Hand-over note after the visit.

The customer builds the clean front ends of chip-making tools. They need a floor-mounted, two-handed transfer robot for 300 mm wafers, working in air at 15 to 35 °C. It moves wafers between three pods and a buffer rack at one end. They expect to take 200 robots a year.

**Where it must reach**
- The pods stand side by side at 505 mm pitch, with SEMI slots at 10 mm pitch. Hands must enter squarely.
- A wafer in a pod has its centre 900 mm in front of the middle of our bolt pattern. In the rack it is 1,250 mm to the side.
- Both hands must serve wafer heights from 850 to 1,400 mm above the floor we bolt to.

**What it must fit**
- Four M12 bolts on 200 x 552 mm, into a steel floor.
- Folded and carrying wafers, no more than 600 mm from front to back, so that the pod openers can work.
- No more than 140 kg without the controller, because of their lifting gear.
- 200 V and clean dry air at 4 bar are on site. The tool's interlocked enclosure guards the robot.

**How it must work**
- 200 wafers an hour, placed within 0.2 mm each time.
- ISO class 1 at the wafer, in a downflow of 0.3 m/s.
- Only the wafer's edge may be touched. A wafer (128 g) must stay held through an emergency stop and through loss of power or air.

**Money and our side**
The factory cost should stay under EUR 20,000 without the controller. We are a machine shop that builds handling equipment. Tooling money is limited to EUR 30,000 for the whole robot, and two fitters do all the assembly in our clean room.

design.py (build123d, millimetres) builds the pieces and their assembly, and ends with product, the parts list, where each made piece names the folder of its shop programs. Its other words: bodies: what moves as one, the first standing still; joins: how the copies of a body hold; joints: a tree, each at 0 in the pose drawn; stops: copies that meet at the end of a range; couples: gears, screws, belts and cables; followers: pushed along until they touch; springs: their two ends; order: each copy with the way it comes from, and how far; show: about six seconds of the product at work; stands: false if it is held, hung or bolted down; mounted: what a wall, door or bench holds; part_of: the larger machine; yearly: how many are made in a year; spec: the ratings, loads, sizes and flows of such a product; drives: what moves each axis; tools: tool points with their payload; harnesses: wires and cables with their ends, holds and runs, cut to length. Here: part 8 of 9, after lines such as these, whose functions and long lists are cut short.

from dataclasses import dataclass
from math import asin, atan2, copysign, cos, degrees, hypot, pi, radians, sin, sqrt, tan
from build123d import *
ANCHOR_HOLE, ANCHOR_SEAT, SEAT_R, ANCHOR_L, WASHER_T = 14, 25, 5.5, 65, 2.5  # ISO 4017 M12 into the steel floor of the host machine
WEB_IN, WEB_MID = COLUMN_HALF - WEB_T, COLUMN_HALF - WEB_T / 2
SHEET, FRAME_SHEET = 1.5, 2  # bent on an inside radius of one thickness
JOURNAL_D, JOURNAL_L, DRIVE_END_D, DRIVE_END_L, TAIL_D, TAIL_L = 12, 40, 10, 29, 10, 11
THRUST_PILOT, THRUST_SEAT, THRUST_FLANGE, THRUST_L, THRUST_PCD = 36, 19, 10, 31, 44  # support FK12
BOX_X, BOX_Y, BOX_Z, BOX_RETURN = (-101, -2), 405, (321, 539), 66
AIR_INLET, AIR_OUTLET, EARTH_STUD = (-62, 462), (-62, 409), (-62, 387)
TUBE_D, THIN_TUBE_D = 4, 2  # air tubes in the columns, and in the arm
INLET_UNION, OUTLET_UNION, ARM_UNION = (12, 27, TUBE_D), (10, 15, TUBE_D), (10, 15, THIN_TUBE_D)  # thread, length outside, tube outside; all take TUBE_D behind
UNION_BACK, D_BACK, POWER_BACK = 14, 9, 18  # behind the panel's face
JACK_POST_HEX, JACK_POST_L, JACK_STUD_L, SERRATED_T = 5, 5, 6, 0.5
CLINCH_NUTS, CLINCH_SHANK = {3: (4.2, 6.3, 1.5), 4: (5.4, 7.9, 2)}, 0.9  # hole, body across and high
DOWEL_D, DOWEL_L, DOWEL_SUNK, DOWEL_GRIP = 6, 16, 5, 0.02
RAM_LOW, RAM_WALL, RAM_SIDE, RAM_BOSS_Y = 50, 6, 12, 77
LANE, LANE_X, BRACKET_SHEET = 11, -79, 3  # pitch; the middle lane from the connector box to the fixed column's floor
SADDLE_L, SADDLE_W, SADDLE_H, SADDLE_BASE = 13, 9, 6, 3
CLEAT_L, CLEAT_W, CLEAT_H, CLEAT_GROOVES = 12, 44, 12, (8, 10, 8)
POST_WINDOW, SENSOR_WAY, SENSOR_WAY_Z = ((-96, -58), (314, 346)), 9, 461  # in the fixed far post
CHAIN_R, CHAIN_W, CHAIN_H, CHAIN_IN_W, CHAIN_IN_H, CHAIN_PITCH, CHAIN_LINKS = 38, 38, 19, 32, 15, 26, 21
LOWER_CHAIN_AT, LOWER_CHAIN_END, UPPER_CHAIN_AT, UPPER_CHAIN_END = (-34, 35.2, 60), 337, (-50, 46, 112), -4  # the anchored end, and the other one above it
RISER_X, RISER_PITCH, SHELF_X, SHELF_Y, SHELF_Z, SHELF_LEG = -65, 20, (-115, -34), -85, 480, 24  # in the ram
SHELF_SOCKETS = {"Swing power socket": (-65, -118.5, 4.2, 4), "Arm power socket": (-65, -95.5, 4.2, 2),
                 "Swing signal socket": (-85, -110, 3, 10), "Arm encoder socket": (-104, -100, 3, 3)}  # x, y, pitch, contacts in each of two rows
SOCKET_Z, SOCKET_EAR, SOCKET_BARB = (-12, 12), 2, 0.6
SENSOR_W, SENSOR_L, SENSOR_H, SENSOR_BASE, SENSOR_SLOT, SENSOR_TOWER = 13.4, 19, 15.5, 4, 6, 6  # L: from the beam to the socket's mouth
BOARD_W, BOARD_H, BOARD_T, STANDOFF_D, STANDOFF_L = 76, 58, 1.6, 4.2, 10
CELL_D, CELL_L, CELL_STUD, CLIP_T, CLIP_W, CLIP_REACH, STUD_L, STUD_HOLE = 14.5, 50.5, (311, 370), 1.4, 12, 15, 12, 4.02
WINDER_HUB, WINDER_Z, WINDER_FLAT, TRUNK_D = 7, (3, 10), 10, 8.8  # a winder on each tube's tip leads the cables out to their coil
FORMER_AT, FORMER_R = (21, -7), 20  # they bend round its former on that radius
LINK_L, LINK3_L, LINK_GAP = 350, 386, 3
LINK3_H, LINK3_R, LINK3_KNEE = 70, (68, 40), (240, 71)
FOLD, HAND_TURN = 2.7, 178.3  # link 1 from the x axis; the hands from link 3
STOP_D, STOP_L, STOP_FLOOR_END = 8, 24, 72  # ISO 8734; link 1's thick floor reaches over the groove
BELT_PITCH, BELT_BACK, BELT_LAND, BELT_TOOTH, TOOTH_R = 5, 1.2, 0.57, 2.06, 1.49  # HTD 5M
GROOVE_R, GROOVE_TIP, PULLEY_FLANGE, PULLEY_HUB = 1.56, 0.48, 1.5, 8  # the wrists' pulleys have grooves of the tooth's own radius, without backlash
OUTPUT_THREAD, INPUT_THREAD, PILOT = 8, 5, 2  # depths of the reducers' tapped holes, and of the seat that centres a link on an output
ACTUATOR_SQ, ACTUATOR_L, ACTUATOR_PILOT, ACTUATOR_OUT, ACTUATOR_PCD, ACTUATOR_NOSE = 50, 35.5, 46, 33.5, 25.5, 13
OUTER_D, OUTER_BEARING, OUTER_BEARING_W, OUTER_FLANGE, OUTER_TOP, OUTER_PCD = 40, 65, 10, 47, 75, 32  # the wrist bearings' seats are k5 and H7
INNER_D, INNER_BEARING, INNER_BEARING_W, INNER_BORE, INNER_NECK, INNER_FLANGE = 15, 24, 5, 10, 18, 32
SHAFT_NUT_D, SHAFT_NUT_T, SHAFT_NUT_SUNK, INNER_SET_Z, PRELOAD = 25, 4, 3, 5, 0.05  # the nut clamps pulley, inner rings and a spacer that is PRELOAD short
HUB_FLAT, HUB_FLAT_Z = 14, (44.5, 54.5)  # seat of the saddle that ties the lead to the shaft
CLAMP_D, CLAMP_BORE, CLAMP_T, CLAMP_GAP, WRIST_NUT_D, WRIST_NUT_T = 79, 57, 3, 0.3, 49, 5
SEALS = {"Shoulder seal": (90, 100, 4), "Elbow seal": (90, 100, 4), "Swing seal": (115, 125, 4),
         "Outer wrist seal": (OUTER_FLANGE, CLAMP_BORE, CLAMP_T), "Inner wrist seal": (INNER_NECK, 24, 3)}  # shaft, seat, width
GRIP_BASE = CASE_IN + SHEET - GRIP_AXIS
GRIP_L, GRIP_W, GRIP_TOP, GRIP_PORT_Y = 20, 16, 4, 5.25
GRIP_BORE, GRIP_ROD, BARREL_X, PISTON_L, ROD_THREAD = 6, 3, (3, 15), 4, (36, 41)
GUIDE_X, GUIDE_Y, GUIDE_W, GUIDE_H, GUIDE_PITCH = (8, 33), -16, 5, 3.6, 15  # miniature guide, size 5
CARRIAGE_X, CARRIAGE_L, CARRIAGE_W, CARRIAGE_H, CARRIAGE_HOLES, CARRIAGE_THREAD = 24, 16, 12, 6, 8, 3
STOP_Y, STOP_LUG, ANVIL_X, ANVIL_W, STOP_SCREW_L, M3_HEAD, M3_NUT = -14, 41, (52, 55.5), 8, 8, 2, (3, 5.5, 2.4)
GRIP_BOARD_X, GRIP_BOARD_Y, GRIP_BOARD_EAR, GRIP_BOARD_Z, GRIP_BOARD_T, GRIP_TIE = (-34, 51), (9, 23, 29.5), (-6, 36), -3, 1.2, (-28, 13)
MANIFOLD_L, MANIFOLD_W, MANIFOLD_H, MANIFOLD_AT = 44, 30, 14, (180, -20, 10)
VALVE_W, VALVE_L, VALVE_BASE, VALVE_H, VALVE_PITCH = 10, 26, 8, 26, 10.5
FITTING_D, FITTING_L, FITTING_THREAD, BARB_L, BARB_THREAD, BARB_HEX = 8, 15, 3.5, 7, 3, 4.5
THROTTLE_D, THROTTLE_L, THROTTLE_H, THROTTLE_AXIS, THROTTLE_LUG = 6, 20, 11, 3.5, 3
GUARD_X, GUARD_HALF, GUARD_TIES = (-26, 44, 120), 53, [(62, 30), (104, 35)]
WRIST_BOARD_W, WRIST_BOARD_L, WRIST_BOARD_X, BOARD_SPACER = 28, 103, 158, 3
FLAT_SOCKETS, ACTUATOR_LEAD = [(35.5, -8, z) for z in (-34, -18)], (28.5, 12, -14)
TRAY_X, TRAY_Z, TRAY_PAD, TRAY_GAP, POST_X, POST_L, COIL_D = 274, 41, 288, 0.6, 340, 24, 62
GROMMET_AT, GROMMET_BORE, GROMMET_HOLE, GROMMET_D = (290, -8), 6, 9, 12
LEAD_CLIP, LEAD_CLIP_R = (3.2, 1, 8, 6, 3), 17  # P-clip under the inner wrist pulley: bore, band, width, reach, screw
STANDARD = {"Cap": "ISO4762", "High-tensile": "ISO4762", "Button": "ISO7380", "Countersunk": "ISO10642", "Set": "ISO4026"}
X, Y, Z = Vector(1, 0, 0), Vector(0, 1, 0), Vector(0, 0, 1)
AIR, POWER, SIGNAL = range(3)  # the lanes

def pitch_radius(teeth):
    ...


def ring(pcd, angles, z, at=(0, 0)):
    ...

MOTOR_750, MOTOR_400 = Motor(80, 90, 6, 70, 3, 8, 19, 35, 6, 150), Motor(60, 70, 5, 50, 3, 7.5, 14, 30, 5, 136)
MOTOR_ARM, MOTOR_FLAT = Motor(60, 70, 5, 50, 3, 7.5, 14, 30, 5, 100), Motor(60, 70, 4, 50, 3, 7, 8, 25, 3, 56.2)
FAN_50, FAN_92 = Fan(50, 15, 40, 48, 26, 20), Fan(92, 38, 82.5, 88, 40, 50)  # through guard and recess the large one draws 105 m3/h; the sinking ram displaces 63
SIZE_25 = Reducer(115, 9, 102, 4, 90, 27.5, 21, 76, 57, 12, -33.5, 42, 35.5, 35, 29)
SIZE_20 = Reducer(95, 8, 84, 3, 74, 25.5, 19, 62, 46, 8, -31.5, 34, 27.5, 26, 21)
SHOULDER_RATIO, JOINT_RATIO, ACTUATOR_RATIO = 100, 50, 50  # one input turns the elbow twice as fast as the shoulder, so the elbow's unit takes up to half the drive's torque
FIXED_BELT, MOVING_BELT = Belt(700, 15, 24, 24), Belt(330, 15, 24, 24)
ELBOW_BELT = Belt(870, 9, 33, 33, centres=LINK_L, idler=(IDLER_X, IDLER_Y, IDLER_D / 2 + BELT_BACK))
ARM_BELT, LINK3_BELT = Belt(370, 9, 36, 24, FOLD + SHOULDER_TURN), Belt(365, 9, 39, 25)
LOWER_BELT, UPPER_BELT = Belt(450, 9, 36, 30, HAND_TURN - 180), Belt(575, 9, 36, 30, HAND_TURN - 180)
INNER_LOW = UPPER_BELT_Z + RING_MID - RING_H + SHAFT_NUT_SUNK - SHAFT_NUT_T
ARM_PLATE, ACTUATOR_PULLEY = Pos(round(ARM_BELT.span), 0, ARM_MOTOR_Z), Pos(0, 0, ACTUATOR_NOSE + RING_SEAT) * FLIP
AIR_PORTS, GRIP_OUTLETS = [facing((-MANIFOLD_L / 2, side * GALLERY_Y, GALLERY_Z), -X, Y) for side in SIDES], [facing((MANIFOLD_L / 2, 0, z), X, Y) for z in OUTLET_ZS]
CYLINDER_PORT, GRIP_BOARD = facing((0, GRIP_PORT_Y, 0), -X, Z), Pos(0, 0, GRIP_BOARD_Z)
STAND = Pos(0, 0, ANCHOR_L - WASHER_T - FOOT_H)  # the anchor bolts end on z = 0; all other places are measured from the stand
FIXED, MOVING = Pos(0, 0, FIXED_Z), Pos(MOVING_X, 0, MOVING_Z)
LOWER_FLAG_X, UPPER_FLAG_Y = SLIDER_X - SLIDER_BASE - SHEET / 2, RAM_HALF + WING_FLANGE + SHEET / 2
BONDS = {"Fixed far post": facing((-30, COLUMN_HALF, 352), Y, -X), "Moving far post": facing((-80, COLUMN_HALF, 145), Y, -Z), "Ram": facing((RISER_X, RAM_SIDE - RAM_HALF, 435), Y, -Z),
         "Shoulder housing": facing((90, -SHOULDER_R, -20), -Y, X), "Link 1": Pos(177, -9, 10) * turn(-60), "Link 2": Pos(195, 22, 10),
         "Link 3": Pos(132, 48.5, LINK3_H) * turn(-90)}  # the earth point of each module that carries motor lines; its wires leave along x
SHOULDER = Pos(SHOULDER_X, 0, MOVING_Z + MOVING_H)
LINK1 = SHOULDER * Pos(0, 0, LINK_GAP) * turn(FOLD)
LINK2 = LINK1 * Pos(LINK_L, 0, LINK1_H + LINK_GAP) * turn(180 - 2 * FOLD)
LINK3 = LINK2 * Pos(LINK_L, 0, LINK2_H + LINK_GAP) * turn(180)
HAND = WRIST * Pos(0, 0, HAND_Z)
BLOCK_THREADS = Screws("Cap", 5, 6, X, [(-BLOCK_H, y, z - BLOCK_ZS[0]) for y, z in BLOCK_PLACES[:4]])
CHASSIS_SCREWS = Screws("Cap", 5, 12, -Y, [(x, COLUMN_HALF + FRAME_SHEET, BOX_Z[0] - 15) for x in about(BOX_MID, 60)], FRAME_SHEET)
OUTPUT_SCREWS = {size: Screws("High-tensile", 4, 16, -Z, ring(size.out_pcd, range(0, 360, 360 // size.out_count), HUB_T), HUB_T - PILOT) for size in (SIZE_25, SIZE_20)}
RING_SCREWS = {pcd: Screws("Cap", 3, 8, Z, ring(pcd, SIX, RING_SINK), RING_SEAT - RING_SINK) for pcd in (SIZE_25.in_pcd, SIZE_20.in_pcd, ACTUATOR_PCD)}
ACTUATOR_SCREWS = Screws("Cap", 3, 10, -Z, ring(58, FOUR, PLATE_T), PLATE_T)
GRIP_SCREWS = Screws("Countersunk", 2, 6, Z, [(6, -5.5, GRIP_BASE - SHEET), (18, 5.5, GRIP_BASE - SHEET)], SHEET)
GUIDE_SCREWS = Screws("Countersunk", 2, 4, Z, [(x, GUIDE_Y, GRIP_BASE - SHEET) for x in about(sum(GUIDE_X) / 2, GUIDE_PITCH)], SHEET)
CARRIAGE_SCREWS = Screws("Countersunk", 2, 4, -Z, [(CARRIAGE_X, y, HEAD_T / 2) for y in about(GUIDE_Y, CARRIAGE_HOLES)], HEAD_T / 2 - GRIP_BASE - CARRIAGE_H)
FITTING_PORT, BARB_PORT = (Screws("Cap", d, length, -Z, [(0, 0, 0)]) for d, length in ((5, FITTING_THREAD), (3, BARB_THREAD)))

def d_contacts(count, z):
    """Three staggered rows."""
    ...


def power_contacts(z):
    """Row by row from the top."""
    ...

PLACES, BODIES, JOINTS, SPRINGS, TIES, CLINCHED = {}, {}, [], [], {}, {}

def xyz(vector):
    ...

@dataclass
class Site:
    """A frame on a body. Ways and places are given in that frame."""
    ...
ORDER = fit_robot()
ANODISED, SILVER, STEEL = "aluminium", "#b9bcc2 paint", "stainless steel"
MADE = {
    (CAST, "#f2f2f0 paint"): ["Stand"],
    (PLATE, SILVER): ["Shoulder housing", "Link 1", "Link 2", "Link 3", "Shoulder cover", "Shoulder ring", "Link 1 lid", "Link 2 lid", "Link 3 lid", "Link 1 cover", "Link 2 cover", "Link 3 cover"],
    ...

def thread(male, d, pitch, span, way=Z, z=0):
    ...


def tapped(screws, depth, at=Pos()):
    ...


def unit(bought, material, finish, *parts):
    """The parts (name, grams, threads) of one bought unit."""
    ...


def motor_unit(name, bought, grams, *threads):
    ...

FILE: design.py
def pulley_unit(name, belt, bore, grams, flanges="two flanges"):
    hub = (bore / 2, round(2 * pitch_radius(belt.driver)) / 2 - 3)
    threads = [hole for way in (Y, -X) for hole in thread(False, 4, 0.7, hub, way, PULLEY_HUB / 2)]
    return unit(f"timing pulley HTD 5M, {belt.driver} teeth, {belt.width} mm belt, bore {bore}, keyway, {flanges}", "aluminium", "aluminium", (name, grams, threads))


def reducer_unit(name, bought, size, grams):
    return unit(bought, "steel", "steel", (name, grams[0]), (name + " output", grams[1], tapped(OUTPUT_SCREWS[size], OUTPUT_THREAD, Pos(0, 0, size.out_z))),
                (name + " input", grams[2], tapped(RING_SCREWS[size.in_pcd], INPUT_THREAD, size.pulley)))


PIECES = {name: {"folder": name.lower().replace(" ", "_"), "material": material, "finish": finish} for (material, finish), names in MADE.items() for name in names}
PIECES["Outer wrist shaft"]["threads"] = thread(True, OUTER_D, 1, (LINK3_H - OUTER_BEARING_W - WRIST_NUT_T - 1, LINK3_H - OUTER_BEARING_W))
PIECES["Wrist nut"]["threads"] = thread(False, OUTER_D, 1, (0, WRIST_NUT_T))
PIECES["Inner wrist shaft"]["threads"] = thread(True, INNER_D, 1, (INNER_LOW, INNER_LOW + SHAFT_NUT_T + 0.5))
PIECES["Shaft nut"]["threads"] = thread(False, INNER_D, 1, (0, SHAFT_NUT_T))
# Screws are A2-70, and class 12.9 on reducers and ball blocks: at 5.5 kN a screw, the shoulder's and elbow's flanges hold 280 N m by friction, the swing's 150.
# Except at the earth points, on covers and in plastic, they and the wrists' nuts go in with a low-outgassing threadlocker.
# A thread tapped in stainless sheet is four pitches long or more, and stronger than its screw.
PIECES |= {name: {"bought": f"{STANDARD[name.split()[0]]} {name.split()[-1]}", "finish": STEEL} for name in PLACES if " screw M" in name}
PIECES |= {name: {"bought": PIECES[name]["bought"] + " 12.9", "finish": "blackened steel"} for name in PLACES if name.startswith("High-tensile")}
PIECES |= {
    "Anchor bolt": {"bought": f"ISO4017 M12x{ANCHOR_L}", "finish": "zinc steel", "hosted": True},
    "Anchor washer": {"bought": "ISO7089 M12", "finish": "zinc steel"},
    "Stop screw": {"bought": f"ISO4017 M3x{STOP_SCREW_L}", "finish": STEEL},
    "Nut M3": {"bought": "ISO4032 M3", "finish": STEEL},
    "Dowel": {"bought": f"ISO2338 {DOWEL_D}x{DOWEL_L}"},
    "Nut M4": {"bought": "ISO4032 M4"},
    "Air inlet nut": {"bought": "ISO4035 M12x1"},
    "Air outlet nut": {"bought": "ISO4035 M10x1"},
    "Idler inner ring": {"bought": "BEARING 6200"},
    "Idler outer ring": {"bought": "BEARING 6200"},
    "Shaft bearing inner ring": {"bought": "BEARING 6802"},
    "Shaft bearing outer ring": {"bought": "BEARING 6802"},
    **unit(f"hardened dowel pin {STOP_D} m6 x {STOP_L}, steel, ISO 8734", "hardened steel, 60 HRC", "ground steel", ("Stop pin", 9.5)),
    **unit("serrated lock washer DIN 6798 A, M4, 4.3 x 8 x 0.5, stainless", "stainless steel", STEEL, ("Serrated washer", 0.14)),
    **unit("serrated lock washer DIN 6798 A, M3, 3.2 x 6 x 0.4, stainless", "stainless steel", STEEL, ("Small serrated washer", 0.06)),
    **unit(f"D-sub jack post M3, {JACK_POST_L} long, stud M3 x {JACK_STUD_L}", "steel", "zinc steel", ("Jack post", 1, thread(True, 3, 0.5, (0, -JACK_STUD_L)) + thread(False, 3, 0.5, (JACK_POST_L, 1)))),
    **unit("crossed roller bearing 40 x 65 x 10, sealed, 10.6 kN, cleanroom grease", "steel", "steel", ("Wrist bearing outer ring", 93), ("Wrist bearing inner ring", 67)),
    **unit("large or penny washer ISO7093 M4, 12 x 1, zinc steel", "steel", "zinc steel", ("Idler washer", 0.8)),
    **unit("aluminium round spacer M4 x 20, plain, outside 8", "aluminium", "aluminium", ("Duct spacer", 2)),
    **unit("urethane bumper 16 x 10, stud M4 x 6", "polyurethane", "black rubber", ("Bumper", 4, thread(True, 4, 0.7, (0, -6)))),
    **unit("profile rail and carriage 20, 500 long, 17.8 kN, cleanroom grease", "steel", "steel", ("Rail", 1105), ("Ball block", 300, tapped(BLOCK_THREADS, BLOCK_THREADS.length))),
    **unit("ball screw and nut 16 x 10, thread 460 long, ends for FK12 and FF12", "steel", "steel", ("Ball screw", 720, thread(True, JOURNAL_D, 1, (THRUST_L - 3, JOURNAL_L))), ("Ball nut", 241)),
    **unit("fixed screw support FK12 with angular contact pair, cleanroom grease", "steel", "blackened steel", ("Thrust support", 130), ("Thrust support sleeve", 25)),
    **unit("free screw support FF12 with floating ball bearing, cleanroom grease", "steel", "blackened steel", ("Tail support", 60), ("Tail bearing", 20)),
    **unit("shaft circlip DIN 471 10 x 1, stainless", "spring steel", STEEL, ("Circlip", 0.45)),
    **unit("parallel key DIN6885 A 3 x 3 x 16, stainless", "stainless steel", STEEL, ("Key", 1.1)),
    **unit("precision lock nut M12 x 1, 22 x 8, radial screws", "steel", "blackened steel", ("Lock nut", 16, thread(False, JOURNAL_D, 1, (0, 8)))),
    **motor_unit("Lower lift motor", "AC servo motor 80 flange, 200 V, 0.75 kW, 3000 rpm, absolute encoder, brake", (2506, 374)),
    **motor_unit("Upper lift motor", "AC servo motor 60 flange, 200 V, 0.4 kW, 3000 rpm, absolute encoder, brake", (1357, 203)),
    **motor_unit("Arm motor", "AC servo motor 60 flange, 200 V, 0.4 kW, 3000 rpm, absolute encoder", (1045, 155)),
    **motor_unit("Swing motor", "flat AC servo motor 60 flange, 56.2 long, 200 V, 0.1 kW, 3000 rpm, absolute encoder", (515, 25)),
    **unit(f"AC servo actuator {ACTUATOR_SQ} square with strain wave reducer {ACTUATOR_RATIO} to 1, 1.5 N m, 24 V, 12 W, multi-turn encoder, built-in drive", "steel", "black paint",
           ("Wrist actuator", 320, tapped(ACTUATOR_SCREWS, 8)), ("Wrist actuator output", 80, tapped(RING_SCREWS[ACTUATOR_PCD], INPUT_THREAD, ACTUATOR_PULLEY))),
    **reducer_unit("Shoulder reducer", "strain wave reducer, hollow hat-type unit 25, 100 to 1, 67 N m, bore 29, through shaft", SIZE_25, (1428, 420, 200)),
    **reducer_unit("Elbow reducer", "strain wave reducer, hollow hat-type unit 25, 50 to 1, 39 N m, bore 29, through shaft", SIZE_25, (1428, 420, 200)),
    **reducer_unit("Joint reducer", "strain wave reducer, hollow hat-type unit 20, 50 to 1, 25 N m, bore 21, sealed", SIZE_20, (938, 276, 120)),
    **pulley_unit("Screw pulley", FIXED_BELT, DRIVE_END_D, 62, "one flange"),
    **pulley_unit("Lower motor pulley", FIXED_BELT, MOTOR_750.shaft, 47),
    **pulley_unit("Upper motor pulley", MOVING_BELT, MOTOR_400.shaft, 57),
    **pulley_unit("Arm motor pulley", ARM_BELT, MOTOR_ARM.shaft, 44),
    **pulley_unit("Swing motor pulley", LINK3_BELT, MOTOR_FLAT.shaft, 52, "one flange"),
    **unit(f"drag chain 15 x 32 inside, R 38, {CHAIN_LINKS} links, two separators, one end link", "pa6 glass filled", "black plastic", ("Lower drag chain", 150)),
    **unit("end bracket for drag chain 15 x 32", "pa6 glass filled", "black plastic", ("Chain end bracket", 7)),
    **unit("axial fan 50 x 50 x 15 with brushless motor and locked-rotor protection, 24 V, 2 W, 25 m3/h", "pbt", "black plastic", ("Fan", 22), ("Fan rotor", 11)),
    **unit("axial fan 92 x 92 x 38 with brushless motor and locked-rotor protection, 24 V, 12 W, 185 m3/h, 150 Pa", "pbt", "black plastic", ("Column fan", 130), ("Column fan rotor", 60)),
    **unit("wire finger guard for a 92 mm fan, holes 82.5 apart", "steel", "chrome", ("Fan guard", 17)),
    **unit("D-sub socket, shell E, 15 contacts, front mount", "steel", "zinc steel", ("Signal socket", 8)),

    **unit("D-sub socket, shell B, 44 contacts, front mount", "steel", "zinc steel", ("Encoder socket", 16)),
    **unit("round plastic panel inlet with square flange, 31 male pins, earth pins leading, 250 V, 10 A", "pa6 glass filled", "black plastic", ("Power socket", 35)),
    **unit("push-in bulkhead union M12 x 1, 4 mm tube, 10 bar", "brass", "chrome", ("Air inlet", 25, thread(True, 12, 1, (0, -UNION_BACK)))),
    **unit("push-in bulkhead union M10 x 1, 4 mm tube, 10 bar", "brass", "chrome", ("Air outlet", 14, thread(True, 10, 1, (0, -UNION_BACK)))),
    **unit("reducing push-in bulkhead union M10 x 1, 4 mm to 2 mm tube, 10 bar", "brass", "chrome", ("Arm air union", 14, thread(True, 10, 1, (0, -UNION_BACK)))),
    **unit("cable tie mount with brass insert M3", "nylon", "white plastic", ("Cable tie mount", 0.7, thread(False, 3, 0.5, (0, SADDLE_H - 1)))),
    **unit("cable tie saddle for a countersunk M3", "nylon", "white plastic", ("Tie saddle", 0.6)),
    **unit("slotted photoelectric sensor, slot 6, 24 V, 15 mA, PNP, on while lit, JST GH socket", "pbt", "black plastic", ("Limit sensor", 3)),
    **unit("slotted optical switch TCPT1300, surface mount, 5.5 x 4 x 4, slot 3, aperture 0.3", "pbt", "black plastic", ("Slot switch", 0.08)),
    **unit("lithium cell ER14505, 3.6 V, 2.6 Ah, not rechargeable, with leads", "steel", "#6a4fa3 plastic", ("Encoder cell", 19)),
    **unit("nylon P-clip 14.5 mm, 12 wide, M4", "nylon", "black plastic", ("Cell clip", 1.5)),
    **unit("nylon P-clip 3.2 mm, 8 wide, M3", "nylon", "black plastic", ("Lead clip", 0.3)),
    "Standoff": {"bought": f"STANDOFF M3x{STANDOFF_L}", "finish": STEEL},  # all clinch parts are of the hardened grade for stainless sheet
    "Stud": {"bought": f"STUD M4x{STUD_L}", "finish": STEEL},
    **{f"Clinch nut M{d}": {"bought": f"CLINCH M{d}", "finish": STEEL} for d in CLINCH_NUTS},
    **unit("miniature air cylinder, bore 6, stroke 8, single acting, air retracts, 7 bar", "aluminium", "aluminium",
           ("Grip cylinder", 7, tapped(BARB_PORT, BARB_THREAD + 1, CYLINDER_PORT) + tapped(GRIP_SCREWS, GRIP_TOP - GRIP_BASE)), ("Grip rod", 2, thread(True, GRIP_ROD, 0.5, ROD_THREAD, X))),
    **unit("3/2 solenoid valve, 10 wide, flange mount with gasket, closed at rest, 24 V, 0.5 W, 7 bar, leads with diode", "pbt", "black plastic", ("Grip valve", 13)),
    **unit("push-in fitting M5, round with inner hexagon, 2 mm tube, 10 bar", "brass", "chrome", ("Air fitting", 2.5, thread(True, 5, 0.8, (0, -FITTING_THREAD)))),
    **unit("barb fitting M3 with gasket, 2 mm tube, 10 bar", "stainless steel", STEEL, ("Barb", 0.5, thread(True, 3, 0.5, (0, -BARB_THREAD)))),
    **unit("miniature profile rail and carriage 5, 25 long, tapped rail, 0.5 kN, cleanroom grease", "stainless steel", STEEL,
           ("Grip rail", 3.5, tapped(GUIDE_SCREWS, GUIDE_H)), ("Grip carriage", 4, tapped(CARRIAGE_SCREWS, CARRIAGE_THREAD))),
    **unit("in-line dual speed controller with mounting lug, push-in, 2 mm tube, 7 bar", "pbt", "white plastic", ("Speed controller", 4)),
    **unit(f"push-in rubber grommet, bore {GROMMET_BORE}, hole {GROMMET_HOLE}, sheet {FRAME_SHEET}", "rubber EPDM", "black rubber", ("Grommet", 0.5)),
    **unit(f"aluminium round spacer M3 x {BOARD_SPACER}, plain, outside 6", "aluminium", "aluminium", ("Board spacer", 0.16)),
}
for name, (shaft, seat, width) in SEALS.items():
    PIECES |= unit(f"shaft seal {shaft} x {seat} x {width}, FKM, single lip", "rubber FKM", "black rubber", (name, round((seat**2 - shaft**2) * width / 900, 1)))
PIECES["Circlip"]["flexible"] = True
PIECES["Upper drag chain"] = PIECES["Lower drag chain"]
SOCKET_KINDS = {name: f"{'Mini' if pitch > 3 else 'Micro'}-Fit 2x{count}" for name, (_, _, pitch, count) in SHELF_SOCKETS.items()}
HOUSINGS = ("white housing", "red housing")  # of the lower and the upper hand's plugs
PIECES |= {name: {"bought": f"{kind} crimp housing with panel latches", "material": "nylon", "finish": "white plastic", "grams": 4} for name, kind in SOCKET_KINDS.items()}
BELTS = {"Lower lift belt": FIXED_BELT, "Upper lift belt": MOVING_BELT, "Arm belt": ARM_BELT, "Elbow belt": ELBOW_BELT, "Swing belt": LINK3_BELT,
         "Lower wrist belt": LOWER_BELT, "Upper wrist belt": UPPER_BELT}
PIECES |= {name: {"bought": f"timing belt round-tooth 5 mm, {belt.width} wide, endless, {belt.length} long, {belt.length // BELT_PITCH} teeth", "material": "rubber",
                  "finish": "black rubber", "grams": round(belt.length * belt.width / 260), "flexible": True} for name, belt in BELTS.items()}


# ---- Wiring. Z1 and Z2 are the lower and the upper lift, H1 and H2 the hands
def named(axis, *lines):
    return [f"{axis}_{line}" for line in lines]


def bus(*axes):
    return [net for axis in axes for net in (*named(axis, "A", "B"), "SCREEN")]


SUPPLY, FUSED, BACKED, WRIST_SUPPLY = ["+24V", "0V"], ["+24F", "0V"], ["+5V", "0V", "BAT"], named("WRIST", "24V", "0V")
HANDS, SENSED = ("H1", "H2"), ("OPEN", "GRIP", "WAFER")
GRIPS = {hand: named(hand, *SENSED) for hand in HANDS}
HAND_LINES = [net for hand in HANDS for net in (*GRIPS[hand], f"{hand}_VALVE")]
PHASES = {axis: named(axis, "U", "V", "W") for axis in ("Z1", "Z2", "ARM", "SWING")}
BRAKES, LIMITS = ({axis: named(axis, *lines) for axis in ("Z1", "Z2")} for lines in (("BK1", "BK2"), ("LOW", "HIGH")))
PINS = {  # the nets of each connector, from pin 1 on
    "power": [*sum(PHASES.values(), []), None, *["PE"] * 5, *[None] * 6, *BRAKES["Z1"], *BRAKES["Z2"], *WRIST_SUPPLY],  # an earthed and an unused row part 200 V from 24 V
    "signal": [*SUPPLY, *HAND_LINES, *SUPPLY, *SUPPLY],
    "encoder": [*bus("Z1", "Z2", "ARM", "SWING", "WRIST"), *LIMITS["Z1"], *LIMITS["Z2"], *SUPPLY, *SUPPLY],
    "J1": [*HAND_LINES[::-1], *bus("WRIST", "SWING", "ARM", "Z2"), *BACKED, *LIMITS["Z2"], *SUPPLY],
    "J2": [*BACKED, *BACKED, *bus("ARM", "SWING", "WRIST"), *HAND_LINES, *FUSED],
    "J3": [*BACKED, *bus("Z2")],
    "J4": [*FUSED, "Z2_LOW", *FUSED, "Z2_HIGH"],
    "J5": ["CELL", "0V"], "cell": ["CELL", "0V"], "fan": SUPPLY, "column fan": SUPPLY,
    **{f"{axis} motor": [*PHASES[axis], "PE", *BRAKES.get(axis, [])] for axis in PHASES},
    **{f"{axis} encoder": [*BACKED, *bus(axis)] for axis in PHASES},
    **{net: [*supply, net] for axis, supply in (("Z1", SUPPLY), ("Z2", FUSED)) for net in LIMITS[axis]},
    "Arm power socket": [*PHASES["ARM"], "PE"], **dict.fromkeys(("Swing power socket", "power pair"), [*PHASES["SWING"], "PE", "PE", *WRIST_SUPPLY]),
    "hand pair": [*FUSED, *HAND_LINES], "encoder pair": [*bus("WRIST", "SWING"), *BACKED],
    "Arm encoder socket": [*BACKED, *bus("ARM")], "Swing signal socket": [*FUSED, *HAND_LINES, *bus("WRIST", "SWING"), *BACKED],
    "wrist": [*GRIPS["H1"], *GRIPS["H2"], *FUSED, *bus("WRIST"), *WRIST_SUPPLY, "BAT"],
    **{f"{hand} plug": [*FUSED, *GRIPS[hand], "FRAME"] for hand in HANDS}, **{f"{hand} sensors": [*FUSED, *SENSED, "FRAME"] for hand in HANDS},  # FRAME drains the wafer's charge to link 3
    **{f"{hand} {name}": [*bus("WRIST"), *WRIST_SUPPLY, "BAT"] for hand in HANDS for name in ("drive plug", "drive")},
    **{f"{hand} valve": [f"{hand}_VALVE", "0V"] for hand in HANDS},
}
COLOURS = {"U": "red", "V": "white", "W": "black", "PE": "green-yellow", "BK1": "yellow", "BK2": "yellow", "+24V": "brown", "+24F": "brown", "24V": "brown", "0V": "blue",
           "+5V": "red", "BAT": "orange", "CELL": "red"}
CORE_COLOURS = ("white", "brown", "green", "yellow", "grey", "pink", "blue", "red", "black", "violet")  # DIN 47100
CABLE_DS = {"2x0.08 twisted screened": 2.4, "5x0.08 twisted screened": 4, "3x0.14 screened": 4, "3x0.25 screened": 4.8, "8x0.08": 4.1, "10x0.08": 4.5}
ARM_TRUNK, THICK, TRUNK, BRANCH, HAND_LEAD, LEAD = 11, 9, 7.6, 5, 3.2, 1.8  # bundles across
TUBE_BORES = {TUBE_D: 2.5, THIN_TUBE_D: 1.2}
ARM_EARTH = "AWG16 PTFE flex"  # 0.07 ohm from the power socket to link 3
PAIRS_X, PLUG_PAIRS = 172, {"power pair": ("Mini-Fit 2x4", 16, 28), "hand pair": ("Micro-Fit 2x5", 30, 44), "encoder pair": ("Micro-Fit 2x6", 8, 44)}  # y and z in link 2
in_fixed, in_moving, in_shoulder, in_link1, in_link2, in_link3, in_hand = (Site("stand", STAND * frame).point for frame in (FIXED, MOVING, SHOULDER, LINK1, LINK2, LINK3, HAND))


def site_of(copy):
    name, number = copy.rsplit("-", 1)
    return Site("stand", PLACES[name][int(number) - 1])


def end(copy, by, at, out, row=X, pins=(), **ways):
    """A harness's end, in the coordinates of the piece that it is on."""
    site = site_of(copy)
    return {"on": copy, "by": by, "at": site.point(*at), **{word: site.way(way) for word, way in {"out": out, "row": row, **ways}.items()},
            **({"pins": {str(k + 1): site.point(*pin) for k, pin in enumerate(pins)}} if pins else {})}


def on_board(*refs):
    return {ref: {"board": "Junction board-1", "ref": ref, "after": "@upper lift drive"} for ref in refs}


def on_motor(name, motor, socket, by, **ways):
    return end(f"{name} motor-1", by, motor.sockets[socket], Y, **ways)


def on_sensor(number):
    return end(f"Limit sensor-{number}", "JST GH 3", (SENSOR_L, 0, 3.2), X, Y)


def on_union(copy, after="Air outlet nut-1"):
    return {**end(copy, "fitting", (0, 0, -UNION_BACK), -Z), "after": after}


def in_shelf(*names):
    return {name: {**end(f"{name}-1", SOCKET_KINDS[name], (0, 0, SOCKET_Z[0]), -Z, Y), "on": "Plug shelf-1", "drawn": f"{name}-1", "fitted_in_place": True, "after": f"{name}-1"} for name in names}


def on_bond(piece, after):
    place = BONDS[piece]
    return {piece: {**end(f"{piece}-1", "ring M4", place.position, place.x_axis.direction, place.z_axis.direction), "after": after}}


def tie(label, k=0, across=TRUNK):
    site = site_of(TIES[label][k])
    return {"tie": TIES[label][k], "at": site.point(0, 0, SADDLE_H + across / 2), "along": site.way(X)}


def cleat(number, lane):
    site = site_of(f"Cable cleat-{number}")
    return {"by": f"Cable cleat-{number}", "at": site.point(0, (lane - 1) * LANE, CLEAT_GROOVES[lane] / 2 - 0.2), "along": site.way(X)}


def tied_to(copy, *at):
    site = site_of(copy)
    return {"tie": copy, "at": site.point(*at), "along": site.way(X)}


def fork(at, along):
    return {"at": at, "along": xyz(Vector(along).normalized())}


class Harness:
    def __init__(self, name, after, ends):
        self.form, self.taken = {"name": name, "after": after, "ends": ends, "holds": {}, "runs": [], "wires": [], "cables": []}, set()

    def run(self, *via, **words):
        """Ends, holds, free lengths and points on the way, in turn."""
        holds = self.form["holds"]
        for stop in via:
            if isinstance(stop, dict) and stop not in holds.values():
                holds[f"h{len(holds) + 1}"] = stop
        self.form["runs"].append({"via": [next((name for name, hold in holds.items() if hold == stop), stop) for stop in via], **words})

    def pin(self, name, net):
        """The next free contact of that net; a splice or a ring has only the one, and a motor cable's drain wire may be crimped in with the earth."""
        contacts = [k for k, own in enumerate(PINS.get(name, [net])) if own == net]
        k = next((k for k in contacts if (name, k) not in self.taken), contacts[-1])
        self.taken.add((name, k))
        return str(k + 1)

    def wires(self, a, b, nets, size, amps):
        for net in nets:
            names = net.split(">")
            self.form["wires"].append([net, f"{a}.{self.pin(a, names[0])}", f"{b}.{self.pin(b, names[-1])}", f"{size} {COLOURS.get(net.split('_')[-1], 'grey')}", amps])

    def earth(self, size, *ends):
        """From end to end; a ring on the way has a barrel for both its wires."""
        for a, b in zip(ends, ends[1:]):
            self.wires(a, b, ["PE"], size, 0)

    def cable(self, a, b, kind, nets, amps):
        cores = [[net, self.pin(a, net), self.pin(b, net), *(("screen", 0) if net in ("SCREEN", "PE") else (colour, amps))] for net, colour in zip(nets, CORE_COLOURS)]
        self.form["cables"].append({"kind": f"{kind} robot cable", "d": CABLE_DS[kind], "from": a, "to": b, "cores": cores})

    def pairs(self, a, b, *axes):
        for axis in axes:
            self.cable(a, b, "2x0.08 twisted screened", bus(axis), 0.03)

    def motor_cable(self, a, b, axis, amps):
        self.cable(a, b, f"3x{0.14 if amps < 2 else 0.25} screened", [*PHASES[axis], "PE"], amps)

    def hose(self, a, b, d=TUBE_D):
        self.form["cables"].append({"kind": f"PU hose {d}x{TUBE_BORES[d]}", "d": d, "from": a, "to": b})

    def through_fixed_column(self, lane, across=TRUNK):
        """From the box down the far post, along the floor, over the lower chain and out through the slider; gives the first hold."""
        x, chain = LANE_X + (lane - 1) * LANE, LOWER_CHAIN_AT[0] + (lane - 1) * LANE
        first, second, anchor, plate = (tie(label, at, across) for label, at in (("box", lane), ("box", 3 + lane), ("lower anchor", lane), ("chain plate", lane)))
        self.run(first, 65, second, 105, in_fixed(x, WEB_MID, 326), cleat(1, lane), 130, cleat(2, lane), 75, cleat(3, lane),
                 125, in_fixed(x, WEB_IN - 18, 18), cleat(4, lane), 128, in_fixed(chain, 55, 8), anchor, cover="ties")
        self.over_chain(anchor, plate, 57)
        self.run(plate, (84, 98, 103)[lane], cleat(5, lane))
        return first

    def over_chain(self, start, stop, beyond):
        length = CHAIN_LINKS * CHAIN_PITCH + beyond
        crown = (Vector(start["at"]) + Vector(stop["at"])) / 2 + Z * ((length - pi * CHAIN_R) / 2 + CHAIN_R)
        self.run(start, length, xyz(crown), stop, chain=True)

    def through_ram(self, lane, across=TRUNK):
        """Over the upper chain and up the ram's near wall; gives the first hold and the last."""
        k = SIGNAL - lane
        foot, anchor, low, middle, high = (tie(label, at, across) for label, at in (("chain foot", k), ("upper anchor", k), ("riser", k), ("riser", 3 + k), ("riser", 6 + k)))
        self.over_chain(foot, anchor, 47)
        self.run(anchor, 250, in_moving(RISER_X + (k - 1) * RISER_PITCH, -45, RAM_LOW + 12), low, 123, middle, 123, high, cover="ties")
        return foot, high


def air_lines():
    lines = Harness("Air lines", "Air outlet nut-1", {"inlet": on_union("Air inlet-1"), "outlet": on_union("Air outlet-1"),
                                                      "supply": on_union("Arm air union-1", "@ram with wings"), "exhaust": on_union("Arm air union-2", "@ram with wings")})
    box = fork(in_fixed(-89, 352, 368), -Z)
    lines.run("inlet", 125, in_fixed(-80, 357, 440), box, 58, tie("box", AIR))
    lines.run("outlet", 69, box)
    lines.through_fixed_column(AIR)
    foot, top = lines.through_ram(AIR)
    lines.run(cleat(5, AIR), 85, in_moving(-28, 132, 42), foot)
    for near, far, length in (("inlet", "supply", 94), ("outlet", "exhaust", 104)):
        lines.run(top, length, far)
        lines.hose(near, far)
    return lines.form


def motor_lines():
    lines = Harness("Motor lines", "@connector panel", {
        "power": end("Power socket-1", "solder", (0, 0, -POWER_BACK), -Z, pins=power_contacts(-POWER_BACK)[:len(PINS["power"])]),
        "stud": end("Connector panel-1", "ring M4", (EARTH_STUD[0], BOX_Y - FRAME_SHEET, EARTH_STUD[1]), -X, -Y),
        "earth": {"by": "splice", **fork(in_fixed(-82, 372, 372), (0, 1, 1))},
        "Z1 motor": on_motor("Lower lift", MOTOR_750, 0, "Mini-Fit 2x3", exit=-Z), "Z2 motor": {**on_motor("Upper lift", MOTOR_400, 0, "Mini-Fit 2x3", exit=-Z), "after": "@upper lift drive"},
        **in_shelf("Arm power socket", "Swing power socket"), **on_bond("Fixed far post", "@connector panel"), **on_bond("Moving far post", "@moving frame"), **on_bond("Ram", "@ram with wings")})
    box, column = fork(in_fixed(-64, 350, 342), (-0.7, -0.7, -0.35)), cleat(5, POWER)
    duct = [tie("duct", k) for k in (2, 5, 8)]
    lines.run("power", 44, box, 43, lines.through_fixed_column(POWER, ARM_TRUNK))
    lines.run(box, 45, "earth", 39, "stud")
    lines.run(box, 96, in_fixed(-68, 358, 365), "Z1 motor")
    foot, top = lines.through_ram(POWER)
    lines.run(column, 107, in_moving(-38, 134, 33), foot)
    lines.run(column, 130, in_moving(-19, 172, 24), in_moving(-22, 210, 22), tie("notch"), 58, duct[0],
              120, duct[1], 120, duct[2], 130, in_moving(-104, 234, 352), "Z2 motor", cover="ties")
    lines.run(top, 104, "Arm power socket")
    lines.run(top, 94, "Swing power socket")
    lines.run(duct[0], 67, "Moving far post")
    lines.run(tie("box", 3 + POWER, ARM_TRUNK), 60, "Fixed far post")
    lines.run(top, 47, "Ram")
    lines.wires("power", "Z1 motor", PHASES["Z1"], "AWG20 flex", 4.4)
    lines.earth("AWG20 flex", "earth", "Z1 motor")
    for axis, to, amps, earth, *bond in (("Z2", "Z2 motor", 2.6, "AWG18", "Moving far post"), ("ARM", "Arm power socket", 2.6, "AWG18", "Ram"), ("SWING", "Swing power socket", 0.9, "AWG16")):
        lines.motor_cable("power", to, axis, amps)
        lines.earth(earth + " PTFE flex", "earth", *bond, to)
    for axis, nets in BRAKES.items():
        lines.wires("power", f"{axis} motor", nets, "AWG22 flex", 0.3)
    lines.wires("power", "Swing power socket", WRIST_SUPPLY, "AWG22 flex", 1.5)
    lines.earth(ARM_EARTH, "power", "earth", "stud")
    lines.earth(ARM_EARTH, "power", "Fixed far post")
    return lines.form


def signal_lines():
    lines = Harness("Signal lines", "@connector panel", {
        **{name: end(f"{name.title()} socket-1", "solder", (0, 0, -D_BACK), -Z, pins=d_contacts(count, -D_BACK)[:len(PINS[name])]) for name, count in (("signal", 15), ("encoder", 44))},
        "fan": end("Fan-1", "lead", (-12, FAN_50.square / 2, 4), Y), "Z1 encoder": on_motor("Lower lift", MOTOR_750, 1, "Micro-Fit 2x3", exit=Z),
        "column fan": {**end("Column fan-1", "lead", (30, FAN_92.square / 2, 6), Y), "after": "@moving floor"},
        "Z1_LOW": on_sensor(1), "Z1_HIGH": on_sensor(2), "J1": {**on_board("J1")["J1"], "fitted_in_place": True}})
    sockets, duct = fork(in_fixed(-38, 362, 415), -Z), [tie("duct", k) for k in (0, 3, 6)]
    lines.run("signal", 110, in_fixed(-38, 362, 475), sockets, 120, in_fixed(-54, 352, 352), tie("box", SIGNAL))
    lines.run("encoder", 49, sockets)
    lines.run(sockets, 115, in_fixed(-26, 348, 445), in_fixed(-18, 342, 425), "Z1 encoder")
    lines.run(sockets, 85, tie("panel", across=LEAD), 98, tie("box hood", across=LEAD),
              130, in_fixed(-8, 232, 490), in_fixed(-35, 232, 460), in_fixed(LOWER_FLAG_X, WEB_MID, SENSOR_WAY_Z), "Z1_HIGH")
    lines.run(tie("box", SIGNAL), 50, in_fixed(-58, 332, 328), "fan")
    lines.through_fixed_column(SIGNAL)
    lines.run(cleat(2, SIGNAL), 40, "Z1_LOW")
    lines.run(cleat(5, SIGNAL), 145, in_moving(-20, 172, 20), in_moving(-18, 212, 20), duct[0], 120, duct[1], 120, duct[2], 113, "J1", cover="ties")
    lines.run(cleat(5, SIGNAL), 75, in_moving(-17, 140, 16), tie("fan", across=LEAD), 55, "column fan")
    lines.pairs("encoder", "Z1 encoder", "Z1")
    lines.pairs("encoder", "J1", "Z2", "ARM", "SWING", "WRIST")
    lines.wires("signal", "J1", SUPPLY, "AWG26 flex", 0.5)
    lines.cable("signal", "J1", "8x0.08", HAND_LINES, 0.05)
    lines.wires("signal", "fan", SUPPLY, "AWG26 flex", 0.1)
    lines.wires("signal", "column fan", SUPPLY, "AWG26 flex", 0.5)
    lines.wires("encoder", "J1", LIMITS["Z2"], "AWG28 flex", 0.02)
    lines.wires("J1", "Z1 encoder", BACKED, "AWG26 flex", 0.12)
    for net in LIMITS["Z1"]:
        lines.wires("encoder", net, PINS[net], "AWG28 flex", 0.02)
    return lines.form


def arm_signal_lines():
    lines = Harness("Arm signal lines", "@moving floor", {**on_board("J2"), **in_shelf("Arm encoder socket", "Swing signal socket")})
    duct = [tie("duct", k, THICK) for k in (7, 4, 1)]
    foot, top = lines.through_ram(SIGNAL, THICK)
    lines.run("J2", 132, in_moving(-28, 238, 352), duct[0], 120, duct[1], 120, duct[2],
              143, in_moving(-28, 234, 25), in_moving(-27, 210, 7), tie("floor", 0, THICK), 97, in_moving(-52, 133, 20), foot, cover="ties")
    for to, length, axis in (("Arm encoder socket", 104, "ARM"), ("Swing signal socket", 98, "SWING")):
        lines.run(top, length, to)
        lines.cable("J2", to, "5x0.08 twisted screened", PINS[f"{axis} encoder"], 0.12)
    lines.pairs("J2", "Swing signal socket", "WRIST")
    lines.cable("J2", "Swing signal socket", "10x0.08", [*FUSED, *HAND_LINES], 0.2)
    return lines.form


def upper_limit_lead():
    lead = Harness("Upper limit lead", "@moving frame", {**on_board("J4"), "Z2_LOW": on_sensor(3), "Z2_HIGH": on_sensor(4)})
    notch = fork(in_moving(-22, 176, 476), Y)
    lead.run("J4", 103, notch, 120, in_moving(-21, 165, 455), tie("under bar", across=LEAD), 132, tie("over sensor", across=LEAD), 47, "Z2_LOW")
    lead.run(notch, 24, "Z2_HIGH")
    for net in LIMITS["Z2"]:
        lead.wires("J4", net, PINS[net], "AWG28 flex", 0.02)
    return lead.form


def serial_lead(name, after, axis, ends, *way, supplies=((BACKED, "AWG26 flex", 0.12),)):
    lead, (a, b) = Harness(name, after, ends), ends
    lead.run(a, *way, b, cover="sleeve")
    for supply in supplies:
        lead.wires(a, b, *supply)
    lead.pairs(a, b, axis)
    return lead.form


def plain_lead(name, after, nets, size, amps, ends, *way):
    lead, (a, b) = Harness(name, after, ends), ends
    lead.run(a, *way, b)
    lead.wires(a, b, nets, size, amps)
    return lead.form


def on_shelf(name, **more):
    return {name: {**end(f"{name}-1", SOCKET_KINDS[name], (0, 0, SOCKET_Z[1]), Z, Y), **more}}


def on_wrist_board(ref):
    return {"board": "Wrist board-1", "ref": ref, "after": "Wrist board-1"}


def on_throttles(side):
    return {f"{hand} throttle": {**end(f"Speed controller-{k + 1}", "fitting", (way * THROTTLE_L / 2, 0, THROTTLE_AXIS), way * X, Y), "after": "Belt guard-1"}
            for k, (hand, way) in enumerate(zip(HANDS, (side, -side)))}


def in_pairs(way, mates):
    """The plug pairs in link 2; each plug passes the tubes of elbow and shoulder, so belts and links come off without undoing a contact."""
    link = Site("link 2", STAND * LINK2)
    return {name: {"by": by, "body": link.body, "at": link.point(PAIRS_X, *at), "out": link.way(way * X), "row": link.way(Y), "after": "@second link", "mates": f"{mates}.{name}"}
            for name, (by, *at) in PLUG_PAIRS.items()}


def helix(link, x, radius, angles, heights):
    """Points about an axis of a link, from the first angle and height to the second."""
    count = round(abs(angles[1] - angles[0]) / 40)
    shares = [[a + (b - a) * k / count for a, b in (angles, heights)] for k in range(count + 1)]
    return [link(*ring(2 * radius, [angle], z, (x, 0))[0]) for angle, z in shares]


def on_winder(copy):
    """The way out of a tube and round its winder's former, and the tie there."""
    site, (x, y), z = site_of(copy), FORMER_AT, WINDER_Z[1] - TRUNK_D / 2
    way = [site.point(*at) for at in ((0, 4, -22), (0, -8, 1), *ring(2 * FORMER_R + 1, (-135, -90, -45), z, (x, y)))]
    return *way, {"tie": copy, "at": site.point(x + FORMER_R, 0, z), "along": site.way(Y), "after": copy}


def arm_lines():
    """From the shelf through shoulder and elbow. It lies still in both tubes; at each joint a coil winds and unwinds, and takes the travel by bending.
    In link 1 it lies on the belt's guard, comes down outside the belt's loop and passes under it in a cleat."""
    lines = Harness("Arm lines", "@shoulder", {
        **on_shelf("Swing power socket"), **on_shelf("Swing signal socket"), **in_pairs(-1, mates="Swing lines"), **on_bond("Link 1", "@first link"),
        **{name: end(f"Arm air union-{k + 1}", "fitting", (0, 0, OUTLET_UNION[1]), Z) for k, name in enumerate(("supply", "exhaust"))},
        **{f"{name} port": {**end(f"Air fitting-{k + 1}", "fitting", (0, 0, FITTING_L), Z), "after": "@second link"} for k, name in enumerate(("supply", "exhaust"))}})
    root, low, last = tie("shoulder", 0, TRUNK_D), tie("link 1", 0, TRUNK_D), tie("link 2", 0, TRUNK_D)
    for name, length, over in (("Swing signal socket", 126, (80, -100)), ("Swing power socket", 130, (90, -106)), ("supply", 146, (105, -106)), ("exhaust", 143, (100, -92))):
        lines.run(name, length, in_shoulder(*over, -18), in_shoulder(66, -87, -50), root)
    (*up_shoulder, shoulder), (*up_elbow, elbow) = on_winder("Cable winder-1"), on_winder("Cable winder-2")
    lines.run(root, 281, in_shoulder(50, -25, -76), in_shoulder(18, -8, -76), in_shoulder(0, 0, -55), *up_shoulder, shoulder, cover="ties")
    lines.run(shoulder, 490, *helix(in_link1, 0, 38, (50, 630), (53.5, 43.5)), tie("coil floor", 0, TRUNK_D), 52, tie("coil floor", 1, TRUNK_D), 73, low, 47, cleat(6, POWER))
    lines.run(cleat(6, POWER), 290, in_link1(325, -3, 9), in_link1(LINK_L + 3, 0, 30), *up_elbow, elbow, cover="ties")
    lines.run(elbow, 540, *helix(in_link2, 0, 38, (-10, 650), (58, 42)), last)
    for name, length in (("supply", 58), ("exhaust", 54)):
        lines.run(last, length, f"{name} port")
        lines.hose(name, f"{name} port", THIN_TUBE_D)
    for name, length in zip(PLUG_PAIRS, (69, 80, 70)):
        lines.run(last, length, name)
    lines.run(low, 40, "Link 1")
    lines.motor_cable("Swing power socket", "power pair", "SWING", 0.9)
    lines.earth(ARM_EARTH, "Swing power socket", "Link 1", "power pair")
    lines.wires("Swing power socket", "power pair", WRIST_SUPPLY, "AWG22 flex", 1.5)
    lines.wires("Swing signal socket", "hand pair", FUSED, "AWG26 flex", 0.15)
    lines.wires("Swing signal socket", "hand pair", HAND_LINES, "AWG28 flex", 0.03)
    lines.wires("Swing signal socket", "encoder pair", BACKED, "AWG26 flex", 0.12)
    lines.pairs("Swing signal socket", "encoder pair", "WRIST", "SWING")
    return lines.form


def swing_lines():
    """From link 2 to link 3. A coil under the swing's winder winds up like a spring, and takes the travel by bending."""
    lines = Harness("Swing lines", "@second link", {
        **in_pairs(1, mates="Arm lines"), **on_bond("Link 2", "@second link"), **on_bond("Link 3", "Belt guard-1"),
        **{f"{hand} outlet": end(f"Barb-{k + 1}", "fitting", (0, 0, BARB_L), Z) for k, hand in enumerate(HANDS)},
        **{f"{hand} valve": end(f"Grip valve-{k + 1}", "lead", (0, 0, VALVE_H), Z) for k, hand in enumerate(HANDS)},
        **{name: {"by": "splice", "body": "link 2", **fork(in_link2(212, y, 44), (LINK2 * Pos(-1, 0, 0.4)).position - LINK2.position)} for name, y in (("common", -12), ("back-up", -2))},
        **{f"SWING {name}": end("Swing motor-1", f"Micro-Fit 2x{k + 2}", FLAT_SOCKETS[k], Y, Z) for k, name in enumerate(("motor", "encoder"))},
        "wrist": {**on_wrist_board("J1"), "fitted_in_place": True}, **on_throttles(-1)})
    behind, (first, second) = tie("link 2", 1, TRUNK_D), (tied_to("Belt guard-1", *at, SHEET + TRUNK_D / 2 + 0.4) for at in GUARD_TIES)
    *way, former = on_winder("Swing winder-1")
    lines.run(behind, 560, *helix(in_link2, LINK_L, 50, (-130, 320), (12, 35)), former)
    lines.run(former, 257, *way[::-1], in_link3(-2, -1, 58), in_link3(22, 12, 79), first, 43, second, cover="ties")
    for name, length in zip((*PLUG_PAIRS, "common", "back-up", "Link 2"), (69, 85, 75, 45, 45, 52)):
        lines.run(behind, length, name)
    for hand, lengths in zip(HANDS, ((50, 47, 58), (40, 45, 63))):
        for start, length, name in zip(("common", behind, second), lengths, ("valve", "outlet", "throttle")):
            lines.run(start, length, f"{hand} {name}")
        lines.hose(f"{hand} outlet", f"{hand} throttle", THIN_TUBE_D)
        lines.wires("hand pair", f"{hand} valve", [f"{hand}_VALVE"], "AWG28 flex", 0.03)
        lines.wires("hand pair", "wrist", GRIPS[hand], "AWG28 flex", 0.01)
    for splice, net, amps, ends in (("common", "0V", 0.1, ("hand pair", "wrist", "H1 valve", "H2 valve")), ("back-up", "BAT", 0.001, ("encoder pair", "wrist", "SWING encoder"))):
        for to in ends:
            lines.wires(splice, to, [net], "AWG26 flex", amps)
    for start, length, name in ((second, 40, "wrist"), (second, 85, "SWING encoder"), (second, 110, "SWING motor"), (second, 34, "Link 3")):
        lines.run(start, length, name)
    lines.motor_cable("power pair", "SWING motor", "SWING", 0.9)
    lines.earth(ARM_EARTH, "power pair", "Link 2", "Link 3")
    lines.earth("AWG22 flex", "Link 3", "SWING motor")
    lines.wires("power pair", "wrist", WRIST_SUPPLY, "AWG22 flex", 1.5)
    lines.wires("hand pair", "wrist", ["+24F"], "AWG26 flex", 0.1)
    lines.wires("encoder pair", "SWING encoder", BACKED[:2], "AWG26 flex", 0.12)
    lines.pairs("encoder pair", "wrist", "WRIST")
    lines.pairs("encoder pair", "SWING encoder", "SWING")
    return lines.form


def hand_lines():
    """The lower hand's lead lies in two wide turns round the outer wrist shaft and winds up like a clock spring; the upper one's does so under the inner pulley."""
    ends = on_throttles(1)
    for k, (hand, step) in enumerate(zip(HANDS, ("@lower pusher", "@upper pusher"))):
        ends[f"{hand} plug"] = {**on_wrist_board(f"J{k + 4}"), "keyed": HOUSINGS[k]}
        ends[f"{hand} sensors"] = {"board": f"Grip board-{k + 1}", "ref": "J1", "after": step, "fitted_in_place": True}
        ends[f"{hand} cylinder"] = {**end(f"Barb-{len(GRIP_OUTLETS) + k + 1}", "fitting", (0, 0, BARB_L), Z), "after": step}
    lines, lane = Harness("Hand lines", TIES["post"][0], ends), {**tie("actuator", 0, BRANCH), "after": "@lower wrist drive"}
    lower, upper = ({**tied_to(f"Grip board-{k}", GRIP_TIE[0], GRIP_BOARD_Y[0] - HAND_LEAD / 2, GRIP_BOARD_T / 2), "after": f"@{name} grip board"} for k, name in ((1, "lower"), (2, "upper")))
    turns = ring(COIL_D, range(90, -451, -45), TRAY_Z + 3) + ring(OUTER_D + 8, (-540, -585), sum(HUB_FLAT_Z) / 2)
    coil = [in_link3(LINK3_L + x, y, z) for x, y, z in turns]
    under, (bore, band, _, reach, _) = site_of("Lead clip-1"), LEAD_CLIP
    clip = {"by": "Lead clip-1", "at": under.point(reach, 0, bore / 2 + band), "along": under.way(Y), "after": "Lead clip-1"}
    lines.run(lane, 55, tie("tray", 0, HAND_LEAD), 525, *coil, tie("hub", 0, HAND_LEAD),
              102, in_link3(403, 14, 47), in_link3(405, 3, 51), in_link3(403.5, 0, 62), in_link3(404, 0, 81), tie("wrist", 0, HAND_LEAD), cover="sleeve")
    lines.run(tie("wrist", 0, HAND_LEAD), 93, in_hand(28, 8, -17), in_hand(48, -2, -12), lower)
    lines.run(lane, 145, in_link3(278, -28, 57), in_link3(*GROMMET_AT, TRAY_Z), in_link3(300, -4, 15), tie("post", 0, HAND_LEAD),
              330, *helix(in_link3, LINK3_L, 29, (140, -365), (3.5, 7)), clip)
    lines.run(clip, 208, *(under.point(*at) for at in ((-3, 10, 4), (-13, 4, 3))), in_link3(LINK3_L, 0, 20), in_hand(0, 0, 4), in_hand(14, 0, 17), in_hand(36, 0, 17), upper, cover="twisted")
    for hand, board, lengths in zip(HANDS, (lower, upper), ((80, 121, 21, 22), (80, 114, 22, 22))):
        for start, length, name in zip((lane, lane, board, board), lengths, ("plug", "throttle", "sensors", "cylinder")):
            lines.run(start, length, *[in_link3(155, -33, 64)] * (name == "throttle"), f"{hand} {name}")
        lines.wires(f"{hand} plug", f"{hand} sensors", [*FUSED, *(f"{hand}_{net}>{net}" for net in SENSED), "FRAME"], "AWG28 flex", 0.04)
        lines.hose(f"{hand} throttle", f"{hand} cylinder", THIN_TUBE_D)
    return lines.form

def arm_motor_lead():
    lead = Harness("Arm motor lead", "@shoulder", {**on_shelf("Arm power socket"), "ARM motor": on_motor("Arm", MOTOR_ARM, 0, "Mini-Fit 2x2"), **on_bond("Shoulder housing", "@shoulder")})
    split = fork(in_moving(-47, -82, 520), (0.3, 0.3, -1))
    lead.run("Arm power socket", 31, split, 105, in_moving(-44, -78, 490), in_moving(-47, -74, 455), "ARM motor")
    lead.run(split, 35, "Shoulder housing")
    lead.wires("Arm power socket", "ARM motor", PHASES["ARM"], "AWG20 flex", 2.6)
    lead.earth("AWG20 flex", "Arm power socket", "Shoulder housing", "ARM motor")
    return lead.form


def wrist_lead(k, name, length):
    ends = {f"{HANDS[k]} drive plug": {**on_wrist_board(f"J{k + 2}"), "keyed": HOUSINGS[k]}, f"{HANDS[k]} drive": end(f"Wrist actuator-{k + 1}", "lead", ACTUATOR_LEAD, -Z, Y)}
    return serial_lead(f"{name} wrist lead", "Wrist board-1", "WRIST", ends, length, supplies=[(WRIST_SUPPLY, "AWG24 flex", 0.75), (["BAT"], "AWG26 flex", 0.001)])


# A harness is listed at the step where its first end goes on; the rest is threaded and tied as the modules follow
HARNESSES = [
    air_lines(), motor_lines(), signal_lines(), arm_signal_lines(), upper_limit_lead(), arm_lines(), swing_lines(), hand_lines(), wrist_lead(0, "Lower", 51), wrist_lead(1, "Upper", 60),
    serial_lead("Upper encoder lead", "@upper lift drive", "Z2", {**on_board("J3"), "Z2 encoder": on_motor("Upper lift", MOTOR_400, 1, "Micro-Fit 2x3", row=Z, exit=X)},
                 148, in_moving(-45, 326, 448), in_moving(-90, 321, 402)),
    plain_lead("Cell lead", "@upper lift drive", PINS["cell"], "AWG26", 0.001, {**on_board("J5"), "cell": end("Encoder cell-1", "lead", (0, 0, CELL_L / 2), Z)}, 65),
    arm_motor_lead(),
    serial_lead("Arm encoder lead", "@shoulder", "ARM", {**on_shelf("Arm encoder socket"), "ARM encoder": on_motor("Arm", MOTOR_ARM, 1, "Micro-Fit 2x3")},
                 163, in_moving(-98, -89, 519), in_moving(-92, -77, 480)),
    plain_lead("Earth lead", "@box hood", ["PE"], "2.5 mm2", 0, {"chassis": end("Connector panel-1", "ring M5", CHASSIS_SCREWS.points[0], -Z, Y),
                                                                "floor": {"by": "open", "at": in_fixed(-88, 318, -5), "out": xyz(Z)}},
               322, in_fixed(-85, 272, 125), in_fixed(-86, 288, 52), in_fixed(-87, 314, 34)),
]


def geared(follows, drive, ratio, *between):
    return {"follows": follows, "drive": drive, "ratio": ratio, "between": list(between), "unit": True}


def belted(follows, drive, belt, *between):
    return {"follows": follows, "drive": drive, "between": list(between), "belt": belt + "-1"}


def driven(joint, by, rated, peak, speed, brake=False):
    return {"joint": joint, "by": list(by), "rated": rated, "peak": peak, "speed": speed, "brake": brake}


def aim(hand, port, heading):
    """The joints that point a hand squarely into the pod at y = port, with link 3 at that heading."""
    link1 = degrees(asin((port - LINK3_L * sin(radians(heading))) / (2 * LINK_L)))
    return {"shoulder": round(link1 - FOLD, 1), "swing": round(heading + link1, 1), f"{hand} wrist": round(180 - heading - HAND_TURN, 1)}


def stroke(hand, port, headings):
    return [{"move": aim(hand, port, heading), "seconds": 0.25, "steady": True} for heading in headings]


def airway(port, valve, bar):
    """Through the manifold, between a port and its hole under a valve."""
    manifold = site_of("Valve manifold-1")
    return {"of": "clean dry air", "bar": bar, "in": (manifold * port).point(0, 0, -FITTING_THREAD - 1), "out": manifold.point(valve.position.X, port.position.Y, MANIFOLD_H - 1), "bore": 1}


def lost_motion(joint, moving, pusher, *met):
    """A loose stop: the follower that is pushed along, and the ends of its way."""
    ends = next(form["range"] for form in JOINTS if form["name"] == joint)
    return {"joint": joint, "between": [moving, pusher], "pushed": True}, [{"joint": joint, "at": at, "between": [moving, copy]} for at, copy in zip(ends, (met[0], met[-1]))]


LOOSE_STOPS = [lost_motion("swing stop", "Stop dog-1", "Link 3-1", "Stop buffer-1", "Stop buffer-2"), lost_motion("lower wrist stop", "Stop ring-1", "Stop block-1", "Outer wrist pulley-1"),
               lost_motion("upper wrist stop", "Stop ring-2", "Stop block-1", "Inner wrist pulley-1")]
